Refinery and depot fire crews have to bring large amounts of water close to fires that nobody should approach. They need a tracked firefighting robot with a water monitor and a lifting sensor head, driven by radio. It drags its charged hoses over kerbs and debris, stands still, and throws water while its cameras look over obstacles. An integrator buys it, adds each site's own instruments or monitor, and carries it on a trailer. It works outdoors, in spray and radiant heat from ahead. A dead robot must roll when towed out.

| Need | Target or limit |
|---|---|
| Volume | 60 a year |
| Build cost | about 90,000 euros, little tooling |
| Water | 120 L/s, up to 12 bar at the couplings |
| Recoil, barrel level | 5.9 kN without tipping |
| Throw, still air | at least 70 m |
| Aim | ±50° sideways; level to 75° up |
| Hoses | four DN80 from the rear; 4 kN drag on level paving |
| Monitor joint | 4 inch class 150 flange: 229 mm, eight M16 on 190.5 mm |
| Length, width, height at rest | 2.75, 1.65, 1.85 m at most |
| Mass | 1,900 kg at most |
| Speed | at least 5 km/h |
| Short loading ramp | 25°, with stop and restart |
| Rough ground | keeps its footing with one corner 200 mm higher; 200 mm debris passes between the tracks |
| Raised cameras | at least 1.7 m above ground |
| Extra instruments on the head | 5 kg |
| Energy | 51.2 V battery, 4 h at a mean of 3 kW |
| Protection | IP65 |

# The design

**What the jet and the hoses ask**

At the full 12 bar, 120 L/s would leave at √(2 × 1.2 MPa / 1,000 kg/m³) = 49 m/s and push back with 5.9 kN. That sizes the structure. The real nozzle gap is 3,360 mm², so the jet leaves at 36 m/s and pushes with 4.3 kN.

I plan for 1,600 kg, or 15.7 kN, and 174 kg of ballast on top. The other cases are the 25° ramp, hose drag at coupling height, and one corner on a block.

**Choosing the layout**

| Question | Taken | Rejected, and why |
|---|---|---|
| Running gear | four short tracks on two rockers | Two long rigid tracks: with a corner on a 200 mm block, a belt bears only near its ends. Four tyres, each with a 230 × 150 mm patch: 135 kPa at 1,900 kg, against 48 kPa under the belts |
| Drive | a motor in each track unit | Motors in the hull: their chains must cross two moving joints |
| Monitor | two mirrored branches | One branch of the same bore: 18 m/s instead of 9, so four times the bend loss |
| Batteries | across the bow | In the tail, changed over with the electronics: about 1 kN m less against tipping, which fails |
| Body | folded steel sheet | Moulded composite: moulds for some 25 panels, for 60 robots a year |

**Keeping four belts on the ground**

Each track unit swings freely on a 50 mm pin, 460 mm ahead of or behind the rocker's axle. A cross bar on the hull links both rockers, so the hull takes their mean angle. The rockers' ±8° would let one pivot rise 920 × sin 16° = 254 mm above its partner. The track units' upward stop at 15° cuts that to 238 mm if both belts are to lie flat along their length.

A level jet pitches the hull about the axle with 5.9 kN × 0.62 m = 3.7 kN m. I take 4 with the hull's own overhang. The links act 230 mm above the axle, so the bar's post carries 17.4 kN. At its 40 mm root, 42 mm below the links, that is 116 MPa.

If the front unloads, each rear pivot carries at most 8.7 kN, ballast included. The rocker is a 60 × 140 × 6 mm box and sees 4.0 kN m at the axle, or 64 MPa beside the hub's hole. Turning on the spot is worse because it twists the arms. I estimate 216 MPa at the cable holes, still to be tested. The box therefore stays closed, and each cable has its own round hole.

**Holding against the recoil**

The hull tips about the rear pivots. The jet gives 5.9 kN × 0.90 m = 5.3 kN m. With the centre of mass an estimated 0.36 m ahead of those pivots, the weight gives 5.7 without ballast. This is one of the tightest margins in the robot, and it is why 156 kg of batteries sit in the bow. It is too little on an estimate, and aimed 45° aside it is gone. The jet, 1.10 m up, then takes 4.2 × 1.10 / 1.19 = 3.9 kN off one side's 7.9, but that side needs (4.2 × 0.90 + 15.7 × 0.10) / 0.92 = 5.8 kN to keep its front belt down. So ballast joins the batteries: five 40 mm steel plates on the bow, 0.78 m ahead of the axle. There 1.8 / (0.5 + 0.78 / 0.92) = 1.34 kN, or 136 kg, only balances this. The plates weigh 174 kg, or 1.71 kN, and leave that side 0.5 kN to spare. Over the aims the need follows 5.9 × (0.98 cos + 0.92 sin), which peaks at 43° and is no higher there than at 45°; a raised jet presses the robot down. A centre of mass 30 mm further back than estimated would use up the 0.5 kN, so every aim is still to be tested. At the limit of 1,900 kg rockers and ramp drives carry up to 7% more.

Each 16 N m brake holds 16 × 36 / 0.181 m = 3.2 kN at its belt. The rear pair alone holds 6.4 kN.

**Water without side forces**

The main carries 13 m/s and the branches 9 m/s each. At the tilt joint, 12 bar on a 100 mm seal pushes each branch outward with 9.4 kN. A 16 mm tie rod takes this at about 56 MPa. The recoil passes through both aiming axes, so the aiming drives don't have to hold it.

**What each axis needs and gets**

| Axis | Needs | Gets |
|---|---|---|
| Track, 4 | up to 599 N m at each rear drive on the ramp (estimate) | 9.5 N m × 36 × 0.94 = 320 N m lasting after losses, 640 for seconds |
| Tilt | about 16 kg at 0.25 m: 40 N m | 6.5 N m × 60 × 0.43 = 168 N m; rated 150 |
| Pan | seal and bearing friction, and the barrel's overhang on a slope | same drive |
| Spray pattern | sleeve friction, to be tested | 1 kN actuator |
| Mast | about 18 kg with instruments: 180 N | 500 N at 28 mm/s |

Rockers and unit pivots are passive. The worms' lead angle of 4.4° locks at a friction of 0.1, and holding brakes guard against shaking. The pan swivel has two crossed roller bearings 37 mm apart. The recoil acts 235 mm above the lower one and loads the upper with 5.9 × 235 / 37 = 37 kN. Their static rating is 42 kN, and 12 bar adds 9.4 kN along the axis, so little is left and this joint is still to be tested. That sum leaves out that crossed rollers also resist tilting by themselves. With the recoil 198 mm above it, the upper one alone would see 5.9 + 2 × 5.9 × 198 / 112.5 + 0.44 × 9.4 = 31 kN, so both stay unless the test says otherwise; then the swivel needs larger bearings.

**Materials and processes at 60 a year**

| Pieces | Material | Process and what it asks |
|---|---|---|
| Hull | S235; S355 platform and axle | laser, brake, weld; flat plates, blind screw sockets |
| Ballast, 5 plates | S235 | flame cut, drilled; 35 kg each, so a hoist lifts them |
| Rockers, track plates | S355 | sawn box, laser, weld |
| Track wheels, 8 | ductile iron | sand casting, turned; 18 mm webs feed the rims |
| Sprockets | 450 HB wear steel | laser; flat |
| Motor shafts, worms | 42CrMo4 | turned |
| Worm wheels, bushes | phosphor bronze | turned; wheels hobbed and lapped |
| Shell | 2 mm DC01 | laser, brake, weld; flat facets |
| Pipework | stainless 304 | tube and plate, TIG |
| Branches | stainless 304 | sand casting, milled joints |
| Monitor base, housing, worm case | 6061-T6 | turned or milled |
| Nozzle body, baffle and sleeve | 6061-T6, anodised | turned |
| Mast | 6061-T6 outside, 304 inside | tube, drilled |
| Hatch, electronics tray | 6061-T6 | laser, mill, drill; they conduct heat |

A wheel cut from solid would start as a 36 kg billet, so eight per robot justify a pattern. Idler and road wheel share it.

**Bought parts, current and cables**

Belts, motors, reducers, brakes, bearings, batteries, controllers, cameras and couplings are bought. One gearmotor type serves pan, tilt and mast. The two batteries hold 15.4 kWh.

Power passes an isolator, fuse and contactor to four controllers. The stop button drops contactor and drive relay, which cuts all eight drives and closes the brakes. Every lead leaves the hull by a plug in the platform. Each track drive has three leads, which run inside the rocker and loop to its drum. A coiled cable follows the mast. A socket at the rear lets a recovery vehicle release the track brakes.

Two spray nozzles on the front run whenever the monitor does.

**Building and reaching it again**

1. Weld and paint the hull. Raise the battery plate into the belly, slide in the wired tray, close the hatch. Hang the ballast on its four studs at the bow.
2. Fit rockers and differential, then pin on the finished track units and draw in their leads.
3. Bolt on pipework and mast, and lower the welded shell, with its lamps and antennas, onto its posts.
4. Fit the sensor head, then the monitor. Test pressure and stop circuit.

The tray draws out to the rear. Batteries charge in place and come down on a lift table, with the robot raised or over a pit: the pack is about 300 mm tall and the belly clears 255. The monitor leaves at its flange.

**Check against the brief**

| Target | Verdict |
|---|---|
| Volume | processes chosen for 60 a year |
| Cost | not costed; served by folded sheet, the shared wheel and the shared gearmotor. Parts and labour must be priced against the 90,000 euros before release |
| 120 L/s, 12 bar | missed by estimate: the waterway takes 5.9 bar and the jet 0.5 × 1,000 kg/m³ × (35.7 m/s)² = 6.4 bar, 12.3 in all, so 12 bar passes only about 119 L/s. Either the waterway must lose less, or the nozzle gap must open and the throw be reckoned anew; then to be tested |
| Recoil | to be tested at every aim: with the ballast 7.8 against 5.3 kN m straight ahead, but only 0.5 kN to spare at 45° aside, on an estimated centre of mass |
| Throw | to be tested; estimate 80 m |
| Aim | met: ±60°, 0 to 85° |
| Hoses | four DN80 met. Drag to be tested: 4 kN, 0.49 m above the pivots, leaves about 6.3 kN on the front belts; at a grip of 0.7 all four drives can pull their lasting 7.1 kN, less about 0.9 rolling |
| Monitor joint | met in size; one bolt hole stands 6° off straight ahead, so another monitor's zero angle must be set anew |
| Size | met: 2.45 m long, 1.46 m over the belt tensioners, 1.66 m high |
| Mass | open: 1,774 kg by estimate with the ballast, and explosion protection must fit in the 126 kg left; to be weighed |
| Speed | met: 17 × 67 mm × 83 r/min = 1.58 m/s, 5.7 km/h |
| Ramp | to be tested at the final mass; peak torque, for seconds only. At 1,900 kg the 599 N m at each rear drive could grow to 641, and it gives 640. So the reducers must change from 36:1 to 40:1, for 711 N m and still 5.1 km/h |
| Raised corner | met by geometry, 238 mm; at 200 mm the belts lean 5° sideways and bear mostly on their edges |
| Debris | missed over the full gap. The belly clears 255 mm, but only a 600 mm lane is free: the drive drums hang to 100 mm. The rocker feet hang to 130 mm, so clearing the rest means new track units and rockers: would the lane do for you? |
| Cameras | met: 1.94 m |
| Instruments | lifting force met: 180 of 500 N. Four tapped M6 holes, 30 × 44 mm apart, take a bracket under the head; a plugged M16 hole lets the lead in, and the hub has two spare ports. Without these an integrator would have to drill the base and change the hub. Stiffness to be tested |
| Energy | met: 12 of 15.4 kWh |
| IP65, radiant heat, towing dead | to be tested |

Other weak spots are mine too. The hull has no certified flame paths, so it isn't cleared for explosive atmospheres. It could ignite vapour at a depot, so the whole robot must be built and certified for them, which adds cost and mass. At full travel the belts pass the shell by only about 20 mm. The worm wheels suit occasional aiming, not steady running at 150 N m.

To the buyer: the model that follows doesn't yet have the explosion protection. That holds up its release, and so do the costing, the water flow, the ramp torque, your answer on the debris lane, and the tests of the swivel and of the recoil at every aim.

design.py (build123d, millimetres) builds the pieces and their assembly, and ends with product, the parts list, where each made piece names the folder of its shop programs. Its other words: bodies: what moves as one, the first standing still; joins: how the copies of a body hold; joints: a tree, each at 0 in the pose drawn; stops: copies that meet at the end of a range; loops: pins that close a linkage; couples: gears, screws, belts and cables; rolls: how it runs on the floor; cables: drawn only; order: each copy with the way it comes from, and how far; show: about six seconds of the product at work; along: threaded on before the wire is fixed; yearly: how many are made in a year; spec: the ratings, loads, sizes and flows of such a product; drives: what moves each axis; tools: tool points with their payload. Part 1 of 6:

FILE: design.py
"""Four-track firefighting robot with a 120 L/s monitor and a lifting sensor head. X points forward, Y left, Z up."""
import functools
import math

from build123d import *


X, Y, Z = Vector(1, 0, 0), Vector(0, 1, 0), Vector(0, 0, 1)
UP = (Align.CENTER, Align.CENTER, Align.MIN)
SIDES = (1, -1)
PITCH = {3: 0.5, 4: 0.7, 5: 0.8, 6: 1, 8: 1.25, 10: 1.5, 12: 1.75, 16: 2, 20: 2.5}
CLEAR = {3: 3.4, 4: 4.5, 5: 5.5, 6: 6.6, 8: 9, 10: 11, 12: 13.5, 16: 17.5, 20: 22}
SLIP, TIGHT, K5, BONDED = 0.3, 0.02, 0.01, 0.06  # play in a cut hole; interference or play of a bearing seat; interference of a small bearing on its shaft; play of a bonded seat
CORD_GROOVE = {3: (3.8, 2.3), 4: (5, 3.1), 5: (6.3, 3.9)}  # width and depth for each O-ring cord
KEY, KEY_DEEP, KEY_PROUD = 6, 3.5, 2.8  # DIN 6885
EDGE_BREAK = 0.3  # brushed or milled on the cut edges that a hand meets; small pieces are tumbled instead
EDGE_ROUND = 0.2  # on both faces of the flat panels that serve left and right; their weld seams still close
LONG_EDGE = 90  # shorter edges of some plates lie under screw heads or in weld seams, and stay as cut

# Track unit, as it stands at the front left
BELT_Y, BELT_WIDTH, CARCASS, LUG, LINKS = 595, 230, 20, 18, 37
HORN_IN, HORN_OUT, HORN_HIGH = 12, 30, 22
WHEEL_R, SPROCKET_R, SPROCKET_TEETH, TOOTH_HIGH, SPROCKET_T = 110, 172, 17, 16, 15
AXLE_Z = LUG + CARCASS + WHEEL_R
IDLER, ROAD_WHEEL, SPROCKET, PIVOT = (255, AXLE_Z), (675, AXLE_Z), (1015, 245), (460, 195)
PLATE_T, INNER_T, PLATE_IN = 10, 15, 70  # the inner plate alone carries sprocket and drive
PLATE_OUT = PLATE_IN + PLATE_T
INNER_FACE = PLATE_OUT - INNER_T
PLATE_NOSE = [(250, 238), (182, 203), (182, 93), (250, 48), (700, 48)]
PLATE_TAIL = [(862, 85), (812, 300)]
GUARD_T, GUARD_INSET, GUARD_FROM, GUARD_DROP = 4, (4, 10), 105, 110  # the mud guard along the plates' top and tail
SPACERS, SPACER_D, STUD = [(398, 221), (458, 102), (765, 263), (817, 127)], 30, 16
AXLE_D, ROAD_AXLE_END, IDLER_AXLE_END, IDLER_SLOT = 35, 104, 130, (-20, 24)  # the slot takes up 1.6 % of the belt, and slackens it by more than its horns are high
WHEEL_BEARING, WHEEL_SEAT = (35, 72, 17), 21  # 6207
WHEEL_WAIST = [(85, HORN_OUT + 4), (60, 15), (54, 7)]
WHEEL_HALF = 60
WHEEL_DISH = [(60, WHEEL_SEAT + WHEEL_BEARING[2] + 1), (78, 52), (96, 53, 3), (97, WHEEL_HALF)]  # webs of 18 feed the rims from the hub as the casting freezes
PIN_D, PIN_END, KEEPER_T, KEEPER_REACH, KEEPER_PITCH, KEEPER_BITE = 50, 100, 8, 26, 40, 6
BRACKET_X, BRACKET_T, BRACKET_HIGH, TENSION_V, TENSION_BAR_T, TENSION_BAR_SCREW = 72, 8, 54, 114, 8, 34
CENTRE_HOLE, PULLER = (5, 6), (12, 18)  # in the ends of the pivot pin and the road axle
HUB_PCD, HUB_T, LIGHTENING_PCD, LIGHTENING_D = 90, 15, 200, 36
UNIT_RANGE, ROCKER_RANGE = (20, 15), 8  # sprocket down and up; with unit and rocker both on their stops the belts clear the shell by 20
STOP_ARM, STOP_BLOCK, STOP_R, STOP_AIM = (135, 50), (45, 50), 112, -10

# Track drive; lengths run inboard from the inner plate
DRUM_D, DRUM_BORE, DRUM_LONG, DRUM_END_T, DRUM_SCREW_AT = 290, 274, 215, 8, 20
DRUM_GLANDS = [(-16, 150, 16), (0, 178, 25), (16, 150, 16)]  # angle, length and thread
DRUM_MOUTH, DRUM_STEP, SPOT_FACE = 277, 26, 1.5  # the wider mouth takes the screw holes past the O-ring untouched
REDUCER_PCD, REDUCER_PILOT, REDUCER_DEEP, RATIO = 186, 150, 26, 36
FLANGE_T, STATOR_D, STACK, MOTOR_PCD, MOTOR_END = 42, 200, (62, 94), 228, 130
MOTOR_BEARING, MOTOR_SEATS, MOTOR_KEYS = (25, 52, 15), (31, 110), (14, 148)  # 6205
WAVE_WASHER, WAVES, WAVE_GAP, WAVE_PRESS = (42, 51, 0.5), 4, 1, 0.2  # the motor's outer rings slide in their seats, and the washer preloads both
BRAKE_PCD, BRAKE_LONG, BRAKE_HUB, ENCODER_AT, LEAD_PCD = 112, 58, (127, 158), 191, 164

# Rockers and differential
ROCKER_Z, BEAM_IN, BEAM_W, BEAM_H, BEAM_WALL, BEAM_HALF, BEAM_MITRE = 475, 343, 60, 140, 6, 690, 18
BEAM_OUT = BEAM_IN + BEAM_W
LEG_T, LEG_SHOULDER, LEG_FOOT, LEG_KNEE, COVER_SCREW = 20, 140, 55, 335, 50  # behind the cover the leg is welded to the beam over its full width
BOSS_D, BOSS_IN, BOSS_OUT = 90, 399, 510.5
TRUNNION_D, ROCKER_HUB_D, ROCKER_HUB, BUSH_FLANGE, END_PCD = 70, 100, (340, 452), 4, 44
AXLE_BAR, TRUNNION_ROOT, TRUNNION_END = 80, ROCKER_HUB[0] - BUSH_FLANGE - 0.2, ROCKER_HUB[1] + BUSH_FLANGE + 0.3
COVER_Z, COVER_END, COVER_PAD, COVER_RAMP, COVER_PAD_Y = (390, 560), (682, 737), 150, 190, 451
CABLE_HOLES = [(95, 25), (150, 32), (205, 25)]  # place and size: each passes one drive lead with its plug, and the webs between them keep the beam a closed box
BUFFER, EAR, BAR_POST_PCD, NIPPLES = (50, 15), 120, 94, (455, 414)
LINK_Z, BAR_X, BAR_T, HORN_Y, BALL_W, LINK_END = 705, 500, 20, 373, 25, 48
LINK_Y, BAR_TOP = HORN_Y + BALL_W / 2, LINK_Z - BALL_W / 2
BAR_POST_D, BAR_HUB_D, BAR_HUB = 40, 70, (LINK_Z - 38, LINK_Z + 38)  # the links pull midway between the hub's two bushes

# Hull
HULL_REAR, HULL_FRONT, HULL_Y, HULL_FLOOR, HULL_T, HULL_CHIN = -760, 680, 335, 255, 10, 75
PLATFORM_Z, PLATFORM_T, BULKHEAD_X, BULKHEAD_TOP, FRAME_T = 608, 12, -45, 515, 20
PLATFORM_TOP, FLOOR_Z = PLATFORM_Z + PLATFORM_T, HULL_FLOOR + HULL_T
TOW_Z, REAR_EYE = 365, (30, 32, 28)  # reach, radius and hole of the two recovery eyes
SOCKET_D, SOCKET_DEEP, BREATHER = 24, 20, (-250, -100)
BALLAST_Y, BALLAST_Z, BALLAST_NOTCH, BALLAST_T, BALLAST_PLATES = 280, (320, 575), (120, 450), 40, 5  # between the front drums, and open round the tow eye
BALLAST_X, BALLAST_SPOTS = HULL_FRONT + PLATFORM_T - HULL_T, [(y, z) for y in (-200, 200) for z in (385, 530)]  # its blind sockets stand a little proud of the bow
# Each hatch: its opening, the middle line of its seal (length, width, radius, cord), its screws and its plate
HATCH_Z, HATCH_OPENING, HATCH_SEAL, HATCH_SCREWS, HATCH = 423, (524, 280), (537, 293, 14, 4), (560, 316, (4, 2)), (578, 334)  # it draws out under the manifold and between the rear drums
BAY_X, BAY_OPENING, BAY_SEAL, BAY_SCREWS, BAY_PLATE = 314, (494, 576), (508, 590, 16, 5), (534, 616, (4, 5)), (562, 644)
# The batteries lie across the bow, where their weight holds the robot down against the jet
BATTERY, BATTERY_PITCH, BATTERY_HOLES, BATTERY_SOCKET, BEARER = (520, 240, 270), 245, (544, 160), (50, 80), (36, 14)
RAIL_Y, RAIL_LONG, RAIL_T = 165, 540, 20
TRAY, TRAY_T, TRAY_SCREWS, TRAY_GUIDES, TRAY_PLAY = (560, 508), 15, (-210, -70, 70, 210), (-670, -260), 1
RAIL_TOP = FLOOR_Z + RAIL_T
TRAY_TOP = RAIL_TOP + TRAY_T
# On the electronics tray: size of each unit and where it stands; fuses, contactor and board are nearest the hatch
ELECTRICS = {"Motor controller": ((170, 110, 70), [(-310, y) for y in (-186, -62, 62, 186)]),
             "Main contactor": ((60, 60, 75), [(-695, -10)]), "Main fuse": ((80, 40, 45), [(-693, -120)]), "Branch fuse": ((60, 36, 40), [(-695, 110), (-695, 55)]),
             "Converter": ((190, 100, 55), [(-525, 193)]), "Radio computer": ((190, 90, 60), [(-525, -96)]), "Fuse block": ((70, 150, 50), [(-470, 35)]),
             "Return bar": ((60, 90, 35), [(-585, 85)]), "Drive relay": ((50, 40, 45), [(-695, 195)]), "Bus distributor": ((120, 90, 40), [(-510, -196)])}
BOARD, BOARD_HOLES, HULL_BOARD_AT, STANDOFF = (130, 96), (120, 86), (-670, -196), 12
# Every lead leaves the hull by a plug and socket in the platform
DRIVE_PORTS = [(x, 265) for x in (94, 130, 166)]
FRONT_PORTS = [(x, 190) for x in (75, 110, 145)] + [(600, y) for y in (60, -60, 20, -20)]
REAR_PORTS = [(-600 + 60 * k, s * (180 + 14 * k)) for k in range(5) for s in SIDES] + [(-160, 110)]
COIL_PORT, PORT_HIGH, PORT_DEEP = (-560, -110), {16: 40, 25: 52}, 14
BOARD_PLUGS = [(x, s * 39) for s in SIDES for x in (-42, -21, 0, 21, 42)]
HATCH_UNITS = [(-110, 47), (110, 47), (0, 47)]  # isolator, charging socket and brake release socket

# Body shell; corners lie in the middle of the sheet
SKIN, RAKE, FALL, WING_FALL = 2, math.tan(math.radians(20)), 0.032, 0.062
POD_Y, PANEL_Y, WING_Y, DECK_Y, DECK_Z, HOOD_Z, SKIRT_Z = 615, 585, 550, 150, 985, 805, 592
POD_REAR, POD_TOP, POD_CORNER, POD_FRONT, BAND_FRONT, WING_TOP = -865, 998, -147, -54, -265, 902
BAND_DEEP, SILL_DEEP, RIDGE, RIDGE_REAR_Y = 120, 49, (-185, 360, 1078), 490
WING_KNEE, NOSE_X, NOSE_Y, NOSE_Z, WING_ROOT, WING_TIP = 273, 885, 125, 600, (835, 195), (815, 452)
WELL_X, WELL_R, HOOD_HOLE = 285, 300, 241
LAMP_Y, LAMP_Z, LAMP_D, SPRINKLER_Y, SPRINKLER_Z = 365, 705, 130, 235, 700
NOSE_WINDOWS = [(757, 86, 42), (675, 56, 46)]  # z of the centre, width and height of each opening
BEZEL, BEZEL_SCREWS = (122, 62), (108, 48)
WING_SCREWS, DECK_SCREW_X, POD_TAB_X = [(300, 375), (250, 520)], -90, -190
PLINTH_Y, PLINTH = 115, [(-325, DECK_Z + 1), (-338, 1078), (-565, 1078), (-592, 1165), (-858, 1165), (-858, DECK_Z + 1)]
HOOD_POSTS, DECK_POSTS = [(60, 130), (630, 170)], [(-130, 133), (-700, 133)]
BODY_RAILS, BODY_RAIL_Z = (-235, -640), 785
ANTENNA, STUB_ANTENNA, BEACON_X, GPS, WHIP = (-745, 585), (-290, 582), -707, (-815, -45), (-520, -92)
REAR_LAMP, STOP_BUTTON = (555, 925), (-250, 900)
HOOD_GROMMET, GROMMET_HOLE, SKIRT_TABS, TAB = (110, 190), 44, (225, 385, 300), (44, 18, 26)

# Pipework
MAIN_D, MAIN_WALL, MAIN_Z, ELBOW_R = 114.3, 3, 680, 102  # elbow 2D, EN 10253-4
MANIFOLD_X, MANIFOLD_D, MANIFOLD_WALL, MANIFOLD_Y = -850, 168, 4, 272  # manifold and couplings stay between the rear drums
INLETS, INLET_D, INLET_FROM, INLET_LONG, MAIN_FROM = (-216, -72, 72, 216), 90, 64, 70, 54
FLANGE_D, FLANGE_PCD, FLANGE_HOLE, RISER_FLANGE_T, RISER_TOP, GASKET_T = 229, 190.5, 19, 20, MAIN_Z + ELBOW_R + 4, 2  # 4 inch class 150, ASME B16.5
FLANGE_TURN = 39
FOOT_T, CHEEK_T, CHEEK_Y, CHEEK_SCREWS, CHEEK_SCREW_Y = 8, 10, 66, (-125, -70, 70, 125), 112
STAY_T, STAY_Y, STAY_X, STAY_SCREWS, STAY_SCREW_Y = 6, 190, (-776, -650), (-718, -672), 228

# Monitor
PAN_X, BASE_Z, BASE_TOP, HOUSING_TOP, HOUSING_D, PAN_WORM_Z = 262, RISER_TOP + GASKET_T, 848, 914, 156, 880
HOUSING_PCD, HOUSING_SCREWS, COLLAR_D, PAN_LUG, OVERRUN = 144, (-125, -75, -25, 25, 75, 125), 116, 24, 3
PAN_SKEW = -6  # the pan motor stands back from the path of the tilt motor
GEAR_BORE, SPACER_BORE, SPACER_LIP, SPACER_GAP, LEAD_IN = 132, 127.5, 3.5, 55, 1.2
SWIVEL_D, WATERWAY, PAN_BEARING, SPINDLE_Z, SPINDLE_TOP = 100, 86, (100, 125, 13), 825, 956
FLARE_D, FLARE_LONG, BARREL_MOUTH = 95, 36, 85  # the water slows before it divides in the header, and is led into the barrel by a cone
HEADER_Z, HEADER_D, HEADER_FLAT, MOUTH_Y, BRANCH_PCD, BRANCH_SCREWS = 1000, 144, 66, 80, 127, (-140, -90, 90, 140)
BRANCH_SPAN, BRANCH_RISE, BRANCH_D, BRANCH_WALL, BRANCH_BEND, BRANCH_NECK = 205, 28, 108, 8, 58, 12
BRANCH_RIB = 12
MOUTH_D, MOUTH_DEEP, TIE_D, TIE_BOSS, TIE_FACE, TIE_NUT = 124, 26, 16, 56, 126, 22
DOWEL, DOWELS = (10, 24), (-115, 115)
BRANCH_FLANGE, HEADER_SPIGOT, TILT_BUSH, SEAL_GROOVE, SEAL_WIDE = 12, 14, (100, 105, 10), 95.2, 4
TILT = Vector(PAN_X, 0, HEADER_Z) + X.rotate(Axis.Y, -BRANCH_RISE) * BRANCH_SPAN
ELEVATION, TILT_RANGE, PAN_RANGE = 24, (0, 85), 60
MODULE, WORM_TEETH, WORM_PD, WORM_HALF, WORM_FACE, WORM_HUB, WORM_HUB_D, WHEEL_KEY, SHIM = 2, 60, 26, 22, 16, 24, 111, 20, 0.3
WORM_CENTRES, WORM_LEAD, LEAD_ANGLE = (MODULE * WORM_TEETH + WORM_PD) / 2, math.pi * MODULE, math.degrees(math.atan(MODULE / WORM_PD))
WORM_TIP, WORM_ROOT, WHEEL_D, WORM_SEAL = WORM_PD / 2 + MODULE, WORM_PD / 2 - 1.25 * MODULE, MODULE * (WORM_TEETH + 2), (12, 24, 7)
WORM_BACKLASH, THROAT_DEEP, THROAT_WIDE = 0.12, 0.12, 6  # the hollow in each flank of the wheel in which the worm lies
WORM_BEARING, WORM_SEAT, CASE_END, CASE_HALF, CASE_BACK, PAN_TAIL, TILT_TAIL = (15, 32, 9), 39, 64, 23, 34, 70, 99  # 7002 and 6002
TILT_WHEEL_Y, SHIELD_T = MOUTH_Y - 0.5 - WORM_HUB / 2, 8
HUB_SHOULDER = TILT_WHEEL_Y - WORM_HUB / 2 - SHIELD_T
MOTOR_D, MOTOR_LONG, MOTOR_SQUARE, MOTOR_HOLES, MOTOR_PLATE_T, CASE_HOLES, HEX, KNOB_AT = 68, 142, 70, 58, 10, 34, 10, 92
MOTOR_PILOT, HEX_FROM, HEX_TO = 12, 14, 28
CASE_SCREWS, CASE_SCREW_X, GUARD_BORE, GUARD_D, GUARD_EDGE = (-55, -12, 30), 25, 128, 140, 20
CASE_PILOT, BRACKET_SEAT = (118, 11.5), 142  # the tilt case sits on the branch's collar, which sets the worm's centre distance
FINGER, TILT_LUG, TILT_OVERRUN = (66, 24), (77, 16), 2  # reach from the tilt axis and width of each stop
BARREL_ROOT, BARREL_ROOT_D, BARREL_BORE, NOZZLE_AT, NOZZLE_THREAD, SPIDER_AT, SPIDER_T = 32, 90, 82, 238, 96, 266, 12
NOZZLE_SEAL, NOZZLE_SPIGOT, LIP, BAFFLE_AT, BAFFLE_R, STEM_R, STEM_END = 240, 246.5, (46.5, 480), 462.5, 42, 11, 249
SLEEVE_AT, SLEEVE_D, SLEEVE_STROKE, BUMPER_AT, NOZZLE_TIP, ACTUATOR_PINS, ACTUATOR_Y = 295, 108, 25, 452, 495, (285, 425), 82
CAMERA_AT, CAMERA_LONG, CAMERA_D, CAMERA_UP, CAMERA_SCREWS, CAMERA_SCREW_UP, BARREL_R = 120, 200, 104, 132, (185, 222), 71, 54
BARREL_BAND, BARREL_RIB = (168, 8), (96, 158, 20)
BOX, BOX_Z, BOX_SCREW_Y, BOX_PAD_T = (62, 250, 165), 1047, 30, 10
BOX_FRONT = PAN_X - HEADER_FLAT - BOX_PAD_T
BOX_LID_SCREWS = [(y, z) for y in (-115, -38, 38, 115) for z in (-73, 73)] + [(-115, 0), (115, 0)]
BOX_GLANDS, WIND_POST, WIND_POST_LONG = (-65, -39, -13, 13, 39, 65), (-70, -28), 94
HEAT_SENSOR = (62, 140)  # height on the wind post, and bearing
CASE_CAP_T, CASE_CAP_SCREWS, BOX_FRAME_T, BOX_LID_T, BOX_SEAL = 10, [(-25, -13), (-25, 13)], 12, 6, (217, 132, 10, 3)

# Mast and sensor head
MAST_X, MAST_D, MAST_WALL, MAST_TOP, LIFT_D, LIFT_WALL, MAST_STROKE, MAST_HOLE = -455, 110, 5, 1425, 80, 5, 400, 150
STOOL_Z, STOOL_Y, STOOL_X, STOOL_SCREW_Y, MAST_PCD = 800, 114, (-80, 160), 156, 130
MAST_FOOT, MAST_SEAT, MAST_SPIGOT, MAST_LEAD, MAST_TEETH, GEAR_Z, GEAR_T = 825, 807, 850, 4, (70, 40), 772, 14
MAST_CENTRES = MODULE * sum(MAST_TEETH) / 2
CARRIER_Z, CARRIER_T, NUT_PCD, GLAND_SCREW_Z, GUIDE_SLOT = 862, 30, 42, MAST_TOP - 15, (5.7, 2.5)
WIPER, WELL_DRAIN = (LIFT_D, 90, 7), (4, MAST_FOOT + 5)
MAST_LUG, MAST_LUG_AT = (40, 20, 16), (1392, 225)
HEAD_Z, HEAD_HALF, HEAD_FLAT, HEAD_HIGH, HEAD_BEVEL, HEAD_BASE_T, HEAD_PCD, LENS_Z = 1465, 107, 52, 168, 22, 8, 93, 78
HEAD_CAMERA_R, HEAD_GLAND, COIL_R = 79, (56, 56), 63
LOUVRE, LOUVRE_PITCH, LOUVRES, LENS_HOLE = (42, 10, 5), 16, 6, 30
HEAD_SWITCH, HEAD_SWITCH_AT, HEAD_SWITCH_SCREW = (24, 64, 100), (80, 225), 22


def polar(radius, angle):
    return radius * math.cos(math.radians(angle)), radius * math.sin(math.radians(angle))


def circle_of(diameter, count, start=0):
    return [polar(diameter / 2, start + 360 * k / count) for k in range(count)]


def corners_of(length, width):
    return [(a * length / 2, b * width / 2) for a in SIDES for b in SIDES]


def shifted(spots, by):
    return [(a + by[0], b + by[1]) for a, b in spots]


def frame(origin, z=Z, x=None):
    z = Vector(z)
    return Plane(origin=origin, z_dir=z, x_dir=x or (X if abs(z.X) < 1e-6 else Z.cross(z)))


def chamfered(section):
    """The points of a half section of (radius, z) corners; a third number chamfers that corner."""
    points, corners = [], [Vector(*c[:2]) for c in section]
    for k, (corner, given) in enumerate(zip(corners, section)):
        beside = (corners[k - 1], corners[(k + 1) % len(corners)])
        points += [corner + (p - corner).normalized() * given[2] for p in beside] if len(given) > 2 else [corner]
    return points


def turned(*section):
    """Revolves a half section about Z."""
    with BuildSketch(Plane.XZ) as half:
        with BuildLine():
            Polyline(*chamfered(section), close=True)
        make_face()
    revolve(half.sketch, Axis.Z)


def outline(*corners, radius=0):
    """A polygon in the open sketch, with rounded corners."""
    with BuildLine() as line:
        FilletPolyline(*corners, radius=radius, close=True) if radius else Polyline(*corners, close=True)
    make_face(line.edges())


def holes(spots, diameter):
    """Round holes in the open sketch."""
    with Locations(*spots):
        Circle(diameter / 2, mode=Mode.SUBTRACT)


def drilled(mouths, diameter, depth):
    """Holes from each mouth, a plane whose normal points out of the piece."""
    with Locations(*[m.offset(-depth) for m in mouths]):
        Cylinder(diameter / 2, depth + 0.5, align=UP, mode=Mode.SUBTRACT)


def tapped(mouths, size, depth):
    """Blind threads, drilled two pitches deeper."""
    drilled(mouths, size, depth)
    drilled(mouths, size - PITCH[size], depth + 2 * PITCH[size])


def lead_in(mouth, diameter, size=LEAD_IN):
    """The chamfer that takes an O-ring or a bush into a bore."""
    with Locations(mouth.offset(-size - 1)):
        Cone(diameter / 2 - 1, diameter / 2 + size, size + 1, align=UP, mode=Mode.SUBTRACT)


def break_edges(sheet, size, longer_than=SKIN + 0.5, keep=()):
    """Chamfers the cut edges on both sides of the open part, but for those on the lines to keep; a size of 0 leaves all as they are cut."""
    if size:
        normals = {}
        for face in sheet.faces():
            for edge in face.edges():
                normals.setdefault(edge, []).append(face.normal_at(edge @ 0.5))
        square = [edge for edge, beside in normals.items() if beside[0].get_angle(beside[-1]) > 60 and edge.length > longer_than]
        chamfer([edge for edge in square if all(line.distance_to(edge @ 0.5) > size for line in keep)], size)


def on_z(spots, z, way=1):
    return [frame((a, b, z), Z * way) for a, b in spots]


def cord_groove(plane, long, wide, radius, cord):
    """The groove of an endless O-ring, from the sizes of its middle line."""
    width, depth = CORD_GROOVE[cord]
    with BuildSketch(plane) as groove:
        RectangleRounded(long + width, wide + width, radius + width / 2)
        RectangleRounded(long - width, wide - width, radius - width / 2, mode=Mode.SUBTRACT)
    extrude(groove.sketch, -depth, mode=Mode.SUBTRACT)


def round_edge(long, wide, counts):
    """Evenly spaced places along the sides of a rectangle."""
    return [(long * (i / counts[0] - 0.5), wide * (j / counts[1] - 0.5)) for i in range(counts[0] + 1) for j in range(counts[1] + 1) if i in (0, counts[0]) or j in (0, counts[1])]


def radial(radius, z, angles):
    return [frame((*polar(radius, a), z), polar(1, a), Z) for a in angles]


def bent(path, thickness, radius, plane):
    """The section of a folded strip, from the corners of its middle line."""
    with BuildSketch(plane) as section:
        with BuildLine():
            FilletPolyline(*path, radius=radius + thickness / 2)
        trace(line_width=thickness)
    return section.sketch


# Faceted sheet: each facet is a list of corners in the middle of the sheet
def facet_plane(facet):
    normal = sum(((a - facet[0]).cross(b - facet[0]) for a, b in zip(facet[1:], facet[2:])), Vector())
    return Plane(origin=facet[0], x_dir=facet[1] - facet[0], z_dir=normal)


def sides_of(facet):
    """Each side's ends, and the way into the facet from it."""
    normal = facet_plane(facet).z_dir
    return [(a, b, normal.cross(b - a).normalized()) for a, b in zip(facet, facet[1:] + facet[:1])]


def shared(side, other):
    """The side of the other facet that runs along this side, if there is one."""
    a, way = side[0], (side[1] - side[0]).normalized()
    for k, (p, q, _) in enumerate(sides_of(other)):
        span = sorted([(p - a).dot(way), (q - a).dot(way)])
        if max((p - a).cross(way).length, (q - a).cross(way).length) < 0.01 and min(span[1], (side[1] - a).length) - max(span[0], 0) > 5:
            return k


def trimmed(facet, panel, skin):
    """The sides of a facet, set back for the bends of its panel and for the weld seams of the skin; sharp tips are cut off."""
    lines = []
    for side in sides_of(facet):
        back = 0
        for other in skin:
            if other is not facet and (k := shared(side, other)) is not None:
                half_turn = math.tan(math.radians((-side[2]).get_angle(sides_of(other)[k][2])) / 2)
                back = max(back, 1.5 * SKIN * half_turn if any(other is f for f in panel) else SKIN / 2 * half_turn + 0.02)
        lines.append((side[0] + side[2] * back, (side[1] - side[0]).normalized(), side[2]))
    ends = []
    for (p, u, _), (q, v, inward) in zip(lines[-1:] + lines, lines):
        corner, tip = p + u * ((q - p).dot(inward) / u.dot(inward)), (-u).get_angle(v)
        cut = SKIN / 2 / math.sin(math.radians(tip) / 2) if tip < 40 else 1.5 * SKIN * any(facet is f for f in NIPPED)
        ends.append((corner - u * cut, corner + v * cut))
    return [(a[1], b[0]) for a, b in zip(ends, ends[1:] + ends[:1])]


def facet_face(sides):
    points = [p for (a, b), (c, _) in zip(sides, sides[1:] + sides[:1]) for p in ([a] if (b - c).length < 1e-6 else [a, b])]
    return Face(Wire.make_polygon(points))


def folded(panel, skin, tray=False):
    """Adds the facets of one panel to the open part, and a bend of one thickness inside along each side that two of them share.
    The walls of a tray are bent up from its first facet and welded to each other."""
    cut = [trimmed(facet, panel[:1] if tray and i else panel, skin) for i, facet in enumerate(panel)]
    for i, facet in enumerate(panel):
        for j, other in enumerate(panel[:min(i, 1) if tray else i]):
            for m, side in enumerate(sides_of(facet)):
                if (k := shared(side, other)) is not None:
                    way, out, onward = (side[1] - side[0]).normalized(), -side[2], sides_of(other)[k][2]
                    start, inside = cut[i][m][0], (onward - out * onward.dot(out)).normalized()
                    span = sorted((p - start).dot(way) for p in cut[j][k])
                    a, b = start + way * max(span[0], 0), start + way * min(span[1], (cut[i][m][1] - start).length)
                    half = inside * (SKIN / 2)
                    revolve(Face(Wire.make_polygon([a - half, b - half, b + half, a + half])), Axis(a + half * 3, out.cross(inside)), out.get_angle(onward))
        face = facet_face(cut[i])
        extrude(face.translate(face.normal_at() * -SKIN / 2), SKIN)


def lying(facet):
    """The frame of a flat facet: X along its first side, Y through the sheet."""
    plane = facet_plane(facet)
    return Plane(origin=plane.origin, x_dir=plane.x_dir, z_dir=plane.y_dir)


def flat_facet(facet, skin, radius=0):
    face = lying(facet).to_local_coords(facet_face(trimmed(facet, [facet], skin)))
    blank = extrude(face.translate(Y * -SKIN / 2), SKIN, dir=Y)
    if radius:
        fillet(blank.edges().filter_by(lambda edge: edge.length > 5 * SKIN), radius)


def weld_roots(panel):
    """The lines in which the facets of a panel touch their neighbours in the shell. These edges stay square, so that the seams close."""
    roots = []
    for a, b, inward in (side for facet in panel for side in sides_of(facet)):
        for onward in (sides_of(other)[k][2] for other in SHELL if (k := shared((a, b), other)) is not None):
            if (sine := inward.cross(onward).length) > 0.01:
                roots.append(Edge.make_line(a, b).translate((inward + onward) * (SKIN / 2 / sine)))
    return roots


def across(facet):
    return [Vector(p.X, -p.Y, p.Z) for p in facet]


def both_halves(half):
    return half + across(half)[::-1]


def raked(top, z):
    """The point at height z on the leaning edge that runs down from top."""
    return Vector(top.X + RAKE * (top.Z - z), top.Y, z)


def pod_top(x, y):
    return Vector(x, y, POD_TOP - FALL * (x - POD_REAR))


def rear_wall(y, z):
    return raked(Vector(POD_REAR, y, POD_TOP), z)


def wing_top(x, y):
    return Vector(x, y, WING_TOP - WING_FALL * (x - wing_start.X))


def wing_front(y, z=None):
    x = WING_ROOT[0] + (WING_TIP[0] - WING_ROOT[0]) * (y - WING_ROOT[1]) / (WING_TIP[1] - WING_ROOT[1])
    return Vector(x, y, z) if z else wing_top(x, y)


pod_corner, pod_front, band_top, ridge = pod_top(POD_CORNER, POD_Y), pod_top(POD_FRONT, WING_Y), pod_top(BAND_FRONT, POD_Y), Vector(RIDGE)
wing_start, band_corner, sill_drop = raked(pod_front, WING_TOP), raked(band_top, band_top.Z - BAND_DEEP), Vector(RAKE * SILL_DEEP, PANEL_Y - POD_Y, -SILL_DEEP)
band_rear, panel_rear = rear_wall(POD_Y, POD_TOP - BAND_DEEP), rear_wall(PANEL_Y, 616)
deck_front, deck_foot = (raked(Vector(pod_front.X, DECK_Y, pod_front.Z), z) for z in (DECK_Z, WING_TOP))
ridge_rear = Axis(rear_wall(RIDGE_REAR_Y, POD_TOP), (-RAKE, 0, 1)).intersect(facet_plane([pod_top(POD_REAR, WING_Y), pod_front, ridge]))
WELL_OPEN = math.degrees(math.atan2(WING_ROOT[1], WING_ROOT[0] - WELL_X) + math.acos(WELL_R / math.hypot(WING_ROOT[0] - WELL_X, WING_ROOT[1])))
well_end, wing_root = wing_top(*shifted([polar(WELL_R, WELL_OPEN)], (WELL_X, 0))[0]), Vector(*WING_ROOT, HOOD_Z)
well_foot, wing_knee = Vector(well_end.X, well_end.Y, HOOD_Z), wing_top(WING_KNEE, WING_Y)
tip_low, tip_high, tip_outer, tip_inner = wing_front(WING_TIP[1], 612), wing_front(WING_TIP[1], 758), wing_front(345), wing_front(270)

POD_SIDE = [pod_top(POD_REAR, POD_Y), pod_corner, raked(pod_corner, SKIRT_Z), raked(band_top, SKIRT_Z), band_corner, band_rear]
POD_CHAMFER = [pod_corner, pod_front, raked(pod_front, SKIRT_Z), raked(pod_corner, SKIRT_Z)]
POD_SILL = [band_rear, band_corner, band_corner + sill_drop, band_rear + sill_drop]
POD_PANEL = [band_rear + sill_drop, band_corner + sill_drop, raked(band_corner + sill_drop, SKIRT_Z), panel_rear]
POD_RETURN = [band_corner, raked(band_top, SKIRT_Z), POD_PANEL[2], POD_PANEL[1]]
POD_LEDGE = [pod_top(POD_REAR, POD_Y), pod_corner, pod_front, pod_top(POD_REAR, WING_Y)]
ROOF_OUTER = [pod_top(POD_REAR, WING_Y), pod_front, ridge, ridge_rear]
ROOF_REAR = [ridge_rear, ridge, rear_wall(DECK_Y, DECK_Z)]
ROOF_INNER = [rear_wall(DECK_Y, DECK_Z), deck_front, ridge]
ROOF_FRONT = [pod_front, deck_front, ridge]
POD_FACE = [pod_front, deck_front, deck_foot, wing_start]
DECK, DECK_FACE = both_halves([rear_wall(DECK_Y, DECK_Z), deck_front]), both_halves([deck_front, deck_foot])
REAR_PANEL = both_halves([rear_wall(DECK_Y, DECK_Z), ridge_rear, POD_LEDGE[3], POD_LEDGE[0], band_rear, POD_PANEL[0], panel_rear, rear_wall(470, panel_rear.Z), rear_wall(440, 800)])
WING_SIDE = [wing_start, wing_knee, Vector(WING_KNEE, WING_Y, SKIRT_Z), raked(pod_front, SKIRT_Z)]
flank_level = Vector(tip_low.X - WING_KNEE, tip_low.Y - WING_Y).normalized()
WING_FLANK = [wing_knee, tip_high, tip_low, WING_SIDE[2] + flank_level * (2 * SKIN), WING_SIDE[2]]  # its lower rim leaves the bend level
WING_BEVEL = [wing_knee, tip_outer, tip_high]
WING_DECK = both_halves([wing_start, wing_knee, tip_outer, tip_inner, well_end])
WING_SLOPE, WING_WALL = [well_end, tip_inner, wing_root], [well_foot, wing_root, well_end]
WING_FRONT = [Vector(*WING_ROOT, NOSE_Z), wing_front(WING_ROOT[1] + 2 * SKIN, NOSE_Z), tip_low, tip_high, tip_outer, tip_inner, wing_root]  # its lower rim leaves the bend level
NOSE = both_halves([Vector(NOSE_X, NOSE_Y, NOSE_Z), Vector(NOSE_X, NOSE_Y, HOOD_Z)])
NOSE_CHEEK = [NOSE[0], WING_FRONT[0], wing_root, NOSE[1]]
HOOD = both_halves([NOSE[1], wing_root, well_foot])
NOSE_PANEL = [NOSE, NOSE_CHEEK, WING_FRONT, across(NOSE_CHEEK), across(WING_FRONT)]
LEFT_FACETS = [POD_SIDE, POD_CHAMFER, POD_SILL, POD_PANEL, POD_RETURN, POD_LEDGE, ROOF_OUTER, ROOF_REAR, ROOF_INNER, ROOF_FRONT, POD_FACE, WING_SIDE, WING_FLANK, WING_BEVEL, WING_SLOPE, WING_WALL]
SHELL = LEFT_FACETS + [across(f) for f in LEFT_FACETS] + NOSE_PANEL + [DECK, DECK_FACE, REAR_PANEL, WING_DECK, HOOD]
NIPPED = [WING_WALL, POD_SILL]
FRONT_NORMAL, REAR_NORMAL, LEDGE_NORMAL = Vector(WING_TIP[1] - WING_ROOT[1], WING_ROOT[0] - WING_TIP[0], 0).normalized(), Vector(-1, 0, -RAKE).normalized(), Vector(FALL, 0, 1).normalized()


def on_skin(point, normal, side=1):
    """The plane on the outer face of the shell at that point, on the left or the right."""
    point = point + normal * (SKIN / 2)
    return frame((point.X, point.Y * side, point.Z), (normal.X, normal.Y * side, normal.Z))


HEADLAMPS = [on_skin(wing_front(LAMP_Y, LAMP_Z), FRONT_NORMAL, s) for s in SIDES]
SPRINKLERS = [on_skin(wing_front(SPRINKLER_Y, SPRINKLER_Z), FRONT_NORMAL, s) for s in SIDES]
REAR_LAMPS = [on_skin(rear_wall(*REAR_LAMP), REAR_NORMAL, s) for s in SIDES]
STOP_AT = on_skin(rear_wall(*STOP_BUTTON), REAR_NORMAL)
WING_SPOTS = [on_skin(wing_top(*spot), Vector(WING_FALL, 0, 1).normalized(), s) for spot in WING_SCREWS for s in SIDES]
DECK_SPOT = on_skin(Vector(DECK_SCREW_X, 0, DECK_Z), Z)
BEZEL_SPOTS = [on_skin(Vector(NOSE_X, y, NOSE_WINDOWS[0][0] + z), X) for y, z in corners_of(*BEZEL_SCREWS)]


# ---- Body shell: 2 mm sheet, folded, TIG welded corner to corner and ground
def make_pod_side_left(edge=EDGE_BREAK):
    with BuildPart() as part:
        folded([POD_SIDE, POD_CHAMFER], SHELL)
        break_edges(part, edge, keep=weld_roots([POD_SIDE, POD_CHAMFER]))
    return part.part


def make_pod_side_right(edge=EDGE_BREAK):
    with BuildPart() as part:
        add(mirror(make_pod_side_left(edge), Plane.XZ, mode=Mode.PRIVATE))
    return part.part


def make_pod_panel_left(edge=EDGE_BREAK):
    with BuildPart() as part:
        folded([POD_PANEL, POD_RETURN], SHELL)
        break_edges(part, edge, LONG_EDGE, keep=weld_roots([POD_PANEL, POD_RETURN]))
    return part.part


def make_pod_panel_right(edge=EDGE_BREAK):
    with BuildPart() as part:
        add(mirror(make_pod_panel_left(edge), Plane.XZ, mode=Mode.PRIVATE))
    return part.part


def make_pod_roof_left(edge=EDGE_BREAK):
    with BuildPart() as part:
        folded([ROOF_OUTER, ROOF_REAR], SHELL)
        break_edges(part, edge, LONG_EDGE, keep=weld_roots([ROOF_OUTER, ROOF_REAR]))
    return part.part


def make_pod_roof_right(edge=EDGE_BREAK):
    with BuildPart() as part:
        add(mirror(make_pod_roof_left(edge), Plane.XZ, mode=Mode.PRIVATE))
    return part.part


def make_pod_front_left(edge=EDGE_BREAK):
    with BuildPart() as part:
        folded([ROOF_FRONT, POD_FACE], SHELL)
        break_edges(part, edge, keep=weld_roots([ROOF_FRONT, POD_FACE]))
    return part.part


def make_pod_front_right(edge=EDGE_BREAK):
    with BuildPart() as part:
        add(mirror(make_pod_front_left(edge), Plane.XZ, mode=Mode.PRIVATE))
    return part.part


def make_wing_side_left(edge=EDGE_BREAK):
    with BuildPart() as part:
        folded([WING_FLANK, WING_SIDE], SHELL)
        break_edges(part, edge, keep=weld_roots([WING_FLANK, WING_SIDE]))
    return part.part


def make_wing_side_right(edge=EDGE_BREAK):
    with BuildPart() as part:
        add(mirror(make_wing_side_left(edge), Plane.XZ, mode=Mode.PRIVATE))
    return part.part


def make_pod_sill(edge=EDGE_ROUND):
    with BuildPart() as part:
        flat_facet(POD_SILL, SHELL, edge)
    return part.part


def make_pod_ledge(edge=EDGE_ROUND):
    with BuildPart() as part:
        flat_facet(POD_LEDGE, SHELL, edge)
        for spot in (ANTENNA, STUB_ANTENNA):
            drilled([frame(lying(POD_LEDGE).to_local_coords(pod_top(*spot)) + Y * SKIN, Y)], CLEAR[16], 2 * SKIN)
    return part.part


def make_pod_slope(edge=EDGE_ROUND):
    with BuildPart() as part:
        flat_facet(ROOF_INNER, SHELL, edge)
    return part.part


def make_wing_bevel(edge=EDGE_ROUND):
    with BuildPart() as part:
        flat_facet(WING_BEVEL, SHELL, edge)
    return part.part


def make_wing_slope(edge=EDGE_ROUND):
    with BuildPart() as part:
        flat_facet(WING_SLOPE, SHELL, edge)
    return part.part


def make_wing_wall(edge=EDGE_ROUND):
    with BuildPart() as part:
        flat_facet(WING_WALL, SHELL, edge)
    return part.part


def make_wing_deck(edge=EDGE_BREAK):
    with BuildPart() as part:
        folded([WING_DECK], SHELL)
        drilled([frame(wing_top(WELL_X, 0), (WING_FALL, 0, 1), Y).offset(SKIN)], 2 * WELL_R, 2 * SKIN)
        drilled(WING_SPOTS, CLEAR[6], SKIN + 1)
        break_edges(part, edge, keep=weld_roots([WING_DECK]))
    return part.part


def make_well_wall():
    with BuildPart() as part:
        with BuildSketch(Plane.XY.offset(HOOD_Z + SKIN / 2)):
            with BuildLine():
                CenterArc((WELL_X, 0), WELL_R, WELL_OPEN + 0.05, 360 - 2 * (WELL_OPEN + 0.05))
            trace(line_width=SKIN)
        extrude(amount=WING_TOP - HOOD_Z + 10)
        split(bisect_by=frame(wing_start, (WING_FALL, 0, 1)).offset(-SKIN / 2 - 0.1), keep=Keep.BOTTOM)
        fillet(part.edges().filter_by(GeomType.ELLIPSE), EDGE_BREAK)
    return part.part


def make_hood(edge=EDGE_BREAK):
    with BuildPart() as part:
        folded([HOOD], SHELL)
        with BuildSketch(Plane.XY.offset(HOOD_Z - SKIN / 2)):
            with Locations((WELL_X, 0)):
                Circle(WELL_R + SKIN / 2)
        extrude(amount=SKIN)
        drilled(on_z([(PAN_X, 0)], HOOD_Z + SKIN), HOOD_HOLE, 2 * SKIN)
        drilled(on_z([(x, y * s) for x, y in HOOD_POSTS for s in SIDES], HOOD_Z + SKIN), CLEAR[8], 2 * SKIN)
        drilled(on_z([HOOD_GROMMET], HOOD_Z + SKIN), GROMMET_HOLE, 2 * SKIN)
        break_edges(part, edge, keep=weld_roots([HOOD]))
    return part.part


def make_nose(edge=EDGE_BREAK):
    with BuildPart() as part:
        folded(NOSE_PANEL, SHELL)
        drilled(HEADLAMPS, LAMP_D - 18, SKIN + 1)
        drilled(SPRINKLERS, CLEAR[16], SKIN + 1)
        drilled(BEZEL_SPOTS, CLEAR[4], SKIN + 1)
        with BuildSketch(Plane.YZ.offset(NOSE_X - SKIN)):
            for z, width, high in NOSE_WINDOWS:
                with Locations((0, z)):
                    RectangleRounded(width, high, 4)
        extrude(amount=2 * SKIN, mode=Mode.SUBTRACT)
        break_edges(part, edge, keep=weld_roots(NOSE_PANEL))
    return part.part


def make_window_bezel():
    with BuildPart() as part:
        with BuildSketch():
            RectangleRounded(*BEZEL, 6)
            RectangleRounded(*NOSE_WINDOWS[0][1:], 4, mode=Mode.SUBTRACT)
            holes(corners_of(*BEZEL_SCREWS), CLEAR[4])
        extrude(amount=SKIN)
    return part.part


def make_centre_deck(edge=EDGE_BREAK):
    with BuildPart() as part:
        folded([DECK, DECK_FACE], SHELL)
        drilled(on_z([(MAST_X, 0), (BEACON_X, 0)], DECK_Z + SKIN), MAST_HOLE, 2 * SKIN)
        drilled(on_z([(x, y * s) for x, y in DECK_POSTS for s in SIDES], DECK_Z + SKIN), CLEAR[8], 2 * SKIN)
        drilled(on_z([GPS, WHIP], DECK_Z + SKIN), 40, 2 * SKIN)
        drilled([DECK_SPOT], CLEAR[6], SKIN + 1)
        break_edges(part, edge, LONG_EDGE, keep=weld_roots([DECK, DECK_FACE]))
    return part.part


def make_rear_panel(edge=EDGE_BREAK):
    with BuildPart() as part:
        folded([REAR_PANEL], SHELL)
        drilled(REAR_LAMPS, CLEAR[16], SKIN + 1)
        drilled([STOP_AT], 22.5, SKIN + 1)
        with BuildSketch(on_skin(rear_wall(0, STOP_BUTTON[1]), REAR_NORMAL)):
            with GridLocations(150, 22, 2, 5):
                SlotOverall(130, 10)
        extrude(amount=-SKIN, mode=Mode.SUBTRACT)
        break_edges(part, edge, keep=weld_roots([REAR_PANEL]))
    return part.part


def make_plinth_top(edge=EDGE_BREAK):
    with BuildPart() as part:
        extrude(bent([(PLINTH[0][0], PLINTH[0][1] + 0.15), *PLINTH[1:]], SKIN, SKIN, Plane.XZ), PLINTH_Y - SKIN, both=True)
        drilled(on_z([(MAST_X, 0)], PLINTH[1][1] + SKIN), MAST_HOLE, 2 * SKIN)
        drilled(on_z([WHIP], PLINTH[1][1] + SKIN), CLEAR[8], 2 * SKIN)
        drilled(on_z([(BEACON_X, 0), GPS], PLINTH[3][1] + SKIN), CLEAR[16], 2 * SKIN)
        break_edges(part, edge, LONG_EDGE)
    return part.part


def make_plinth_side(edge=EDGE_BREAK):
    with BuildPart() as part:
        with BuildSketch(Plane.XZ):
            outline(*PLINTH, radius=SKIN)
        extrude(amount=SKIN / 2, both=True)
        break_edges(part, edge)
    return part.part


def make_skirt_tab():
    with BuildPart() as part:
        extrude(bent([(SKIN / 2, 20), (SKIN / 2, -TAB[1]), (TAB[2], -TAB[1])], SKIN, SKIN, Plane.XZ), TAB[0] / 2, both=True)
    return part.part


def make_body_rail():
    with BuildPart() as part:
        with BuildSketch(Plane.XZ):
            RectangleRounded(30, 30, 4)
            RectangleRounded(26, 26, 2, mode=Mode.SUBTRACT)
        extrude(amount=PANEL_Y - SKIN / 2, both=True)
    return part.part


POST_STUD = 17


def post(top):
    turned((0, -POST_STUD), (6, -POST_STUD, 1.2), (6, -3), (4.7, -3), (4.7, 0), (15, 0, 0.5), (15, top - SKIN / 2 - PLATFORM_TOP, 0.5), (0, top - SKIN / 2 - PLATFORM_TOP))
    tapped(on_z([(0, 0)], top - SKIN / 2 - PLATFORM_TOP), 8, 16)


def make_hood_post():
    with BuildPart() as part:
        post(HOOD_Z)
    return part.part


def make_deck_post():
    with BuildPart() as part:
        post(DECK_Z)
    return part.part


# ---- Sensor head
def head_ring(half, z):
    flat = HEAD_FLAT - (HEAD_HALF - half) * math.tan(math.radians(22.5))
    return [Vector(half, s * flat, z).rotate(Axis.Z, a) for a in (0, 90, 180, 270) for s in (-1, 1)]


head_low, head_high, HEAD_TOP = head_ring(HEAD_HALF, 0), head_ring(HEAD_HALF, HEAD_HIGH), head_ring(HEAD_HALF - HEAD_BEVEL, HEAD_HIGH + HEAD_BEVEL)
HEAD_WALLS = [[head_low[k - 1], head_low[k], head_high[k], head_high[k - 1]] for k in range(1, 8)] + [[head_low[7], head_low[0], head_high[0], head_high[7]]]
HEAD_EAVES = [[head_high[k - 1], head_high[k], HEAD_TOP[k], HEAD_TOP[k - 1]] for k in range(1, 8)] + [[head_high[7], head_high[0], HEAD_TOP[0], HEAD_TOP[7]]]
HEAD = HEAD_WALLS + HEAD_EAVES + [HEAD_TOP]
NIPPED += [HEAD_TOP]
HEAD_DIAGONAL = (HEAD_HALF + HEAD_FLAT) / math.sqrt(2)
LOUVRE_SPOTS = [frame((*polar(HEAD_DIAGONAL + SKIN / 2, a), LENS_Z + LOUVRE_PITCH * (k - (LOUVRES - 1) / 2)), polar(1, a)) for a in (45, 135) for k in range(LOUVRES)]
SWITCH_AT = frame((*polar(*HEAD_SWITCH_AT), HEAD_BASE_T), Z, polar(1, HEAD_SWITCH_AT[1]))
MOUNT_AT, HEAD_SPARE = frame((*polar(83, 135), 0), Z, polar(1, 135)), (56, -56)  # for the integrator's instruments: a bracket, and the entry of its lead
HEAD_MOUNT = [tuple(MOUNT_AT.from_local_coords(spot))[:2] for spot in corners_of(30, 44)]
HEAD_SCREWS = circle_of(2 * HEAD_CAMERA_R - 24, 4) + circle_of(2 * HEAD_CAMERA_R + 24, 4) + [(-20, 0), (20, 0)] + [tuple(SWITCH_AT.from_local_coords((0, s * HEAD_SWITCH_SCREW)))[:2] for s in SIDES]


def head_sheet():
    with BuildPart() as sheet:
        folded(HEAD_WALLS[:4], HEAD)
        drilled(radial(HEAD_HALF + SKIN, LENS_Z, (0, 90)), LENS_HOLE, 2 * SKIN)
        drilled(radial(HEAD_HALF + SKIN, HEAD_BASE_T / 2 + 2, (0, 90)), CLEAR[4], 2 * SKIN)
    return sheet.part


def make_head_half():  # its louvres let the gas in and open downward
    long, wide, high = LOUVRE
    sheet, hood = head_sheet(), Solid.make_wedge(long, high, wide, high, wide, long - high, wide, Plane((-long / 2, wide / 2, 0), X, -Y))
    with BuildPart() as part:
        add(sheet)
        add([at.location * hood for at in LOUVRE_SPOTS])
        add([at.offset(-SKIN).location * hood for at in LOUVRE_SPOTS], mode=Mode.SUBTRACT)
    return part.part


def make_lens_bezel():
    with BuildPart() as part:
        turned((11, -SKIN), (LENS_HOLE / 2 - 0.1, -SKIN), (LENS_HOLE / 2 - 0.1, 0), (18, 0), (18, 6, 1), (11, 6, 3))
    return part.part


def make_head_cap():
    with BuildPart() as part:
        folded([HEAD_TOP] + HEAD_EAVES, HEAD, tray=True)
    return part.part

def make_head_base():
    with BuildPart() as part:
        with BuildSketch():
            outline(*head_ring(HEAD_HALF - SKIN / 2, 0), radius=6)
            holes(circle_of(HEAD_PCD, 4, 45), CLEAR[6])
            holes(HEAD_SCREWS, CLEAR[4])
            holes([HEAD_GLAND], 25)
            holes([HEAD_SPARE], 16)
        extrude(amount=HEAD_BASE_T)
        tapped(radial(HEAD_HALF - SKIN / 2, HEAD_BASE_T / 2, (0, 90, 180, 270)), 4, 10)
        tapped(on_z(HEAD_MOUNT, 0, -1), 6, HEAD_BASE_T)
    return part.part


# ---- Track unit
ROLLERS = [(IDLER, WHEEL_R), (ROAD_WHEEL, WHEEL_R), (SPROCKET, SPROCKET_R)]
PIN_KEEPER, AXLE_KEEPER = PIN_D / 2 - KEEPER_BITE + KEEPER_REACH, AXLE_D / 2 - KEEPER_BITE + KEEPER_REACH
PIN_KEEPER_SCREWS = shifted([(PIN_KEEPER, s * KEEPER_PITCH / 2) for s in SIDES], PIVOT)
AXLE_KEEPER_SCREWS = shifted([(s * KEEPER_PITCH / 2, AXLE_KEEPER) for s in SIDES], ROAD_WHEEL)


def belt_runs():
    """The angle of the outward normal on each straight run, from each wheel to the next."""
    runs = []
    for ((x0, z0), r0), ((x1, z1), r1) in zip(ROLLERS, ROLLERS[1:] + ROLLERS[:1]):
        runs.append(math.degrees(math.atan2(z1 - z0, x1 - x0) - math.acos((r0 - r1) / math.hypot(x1 - x0, z1 - z0))))
    return runs


def belt_loop(out):
    """The closed line that lies so far outside the belt's inner face; it starts at the front of the sprocket."""
    runs = belt_runs()
    at = lambda k, angle: Vector(ROLLERS[k][0]) + Vector(polar(ROLLERS[k][1] + out, angle))
    arc = lambda k, a, b: Edge.make_three_point_arc(at(k, a), at(k, a + (b - a) % 360 / 2), at(k, b))
    run = lambda k: Edge.make_line(at(k, runs[k]), at((k + 1) % 3, runs[k]))
    return [arc(2, 0, runs[2]), run(2), arc(0, runs[2], runs[0]), run(0), arc(1, runs[0], runs[1]), run(1), arc(2, runs[1], 0)]


def belt_stations(phase):
    """A frame on the cord line at each link: X along the belt, Z outward."""
    edges = belt_loop(CARCASS / 2)
    pitch, stations = sum(e.length for e in edges) / LINKS, []
    for link in range(LINKS):
        left = (link + phase) * pitch
        for edge in edges:
            if left <= edge.length:
                break
            left -= edge.length
        along = edge % (left / edge.length)
        stations.append(Plane(origin=edge @ (left / edge.length), x_dir=along, z_dir=along.cross(Z)))
    return stations


def make_rubber_track():
    half = CARCASS / 2
    with BuildPart() as lug:
        with BuildSketch(Plane.YZ):
            outline((14, half - 3), (BELT_WIDTH / 2 - 3, half - 3), (BELT_WIDTH / 2 - 3, half + 2), (BELT_WIDTH / 2 - 22, half + LUG), (20, half + LUG))
        extrude(amount=20, both=True)
        with BuildSketch(Plane.XZ):
            outline((-17, half - 3), (17, half - 3), (11, half + LUG), (-11, half + LUG))
        extrude(amount=BELT_WIDTH, both=True, mode=Mode.INTERSECT)
    with BuildPart() as horn:
        with BuildSketch(Plane.XZ.offset(-HORN_OUT)):
            outline((-16, -half + 3), (16, -half + 3), (7, -half - HORN_HIGH), (-7, -half - HORN_HIGH))
        extrude(amount=HORN_OUT - HORN_IN)
    with BuildPart() as part:
        extrude(Face(Wire(belt_loop(CARCASS)), [Wire(belt_loop(0))]), BELT_WIDTH / 2, both=True)
        add([at.location * Rot(Z=turn) * lug.part for turn, phase in ((0, 0.35), (180, 0.65)) for at in belt_stations(phase)])
        add([at.location * Rot(Z=turn) * horn.part for turn in (0, 180) for at in belt_stations(0.5)])
        with Locations(*belt_stations(0)):
            Box(38, 2 * HORN_IN - 4, CARCASS + 6, mode=Mode.SUBTRACT)
    return part.part


def plate_holes(stud):
    holes(SPACERS, stud)
    holes([ROAD_WHEEL], AXLE_D + SLIP)
    holes([PIVOT], PIN_D + SLIP)
    holes(AXLE_KEEPER_SCREWS, 10)
    with Locations((IDLER[0] + sum(IDLER_SLOT) / 2, AXLE_Z)):
        SlotCenterToCenter(IDLER_SLOT[1] - IDLER_SLOT[0], AXLE_D + SLIP, mode=Mode.SUBTRACT)


def make_outer_plate(edge=EDGE_BREAK):
    with BuildPart() as part:
        with BuildSketch(Plane.XZ):
            outline(*PLATE_NOSE, *PLATE_TAIL, radius=15)
            plate_holes(CLEAR[STUD])
            holes(PIN_KEEPER_SCREWS, 10)
        extrude(amount=PLATE_T / 2, both=True)
        break_edges(part, edge, LONG_EDGE)
    return part.part
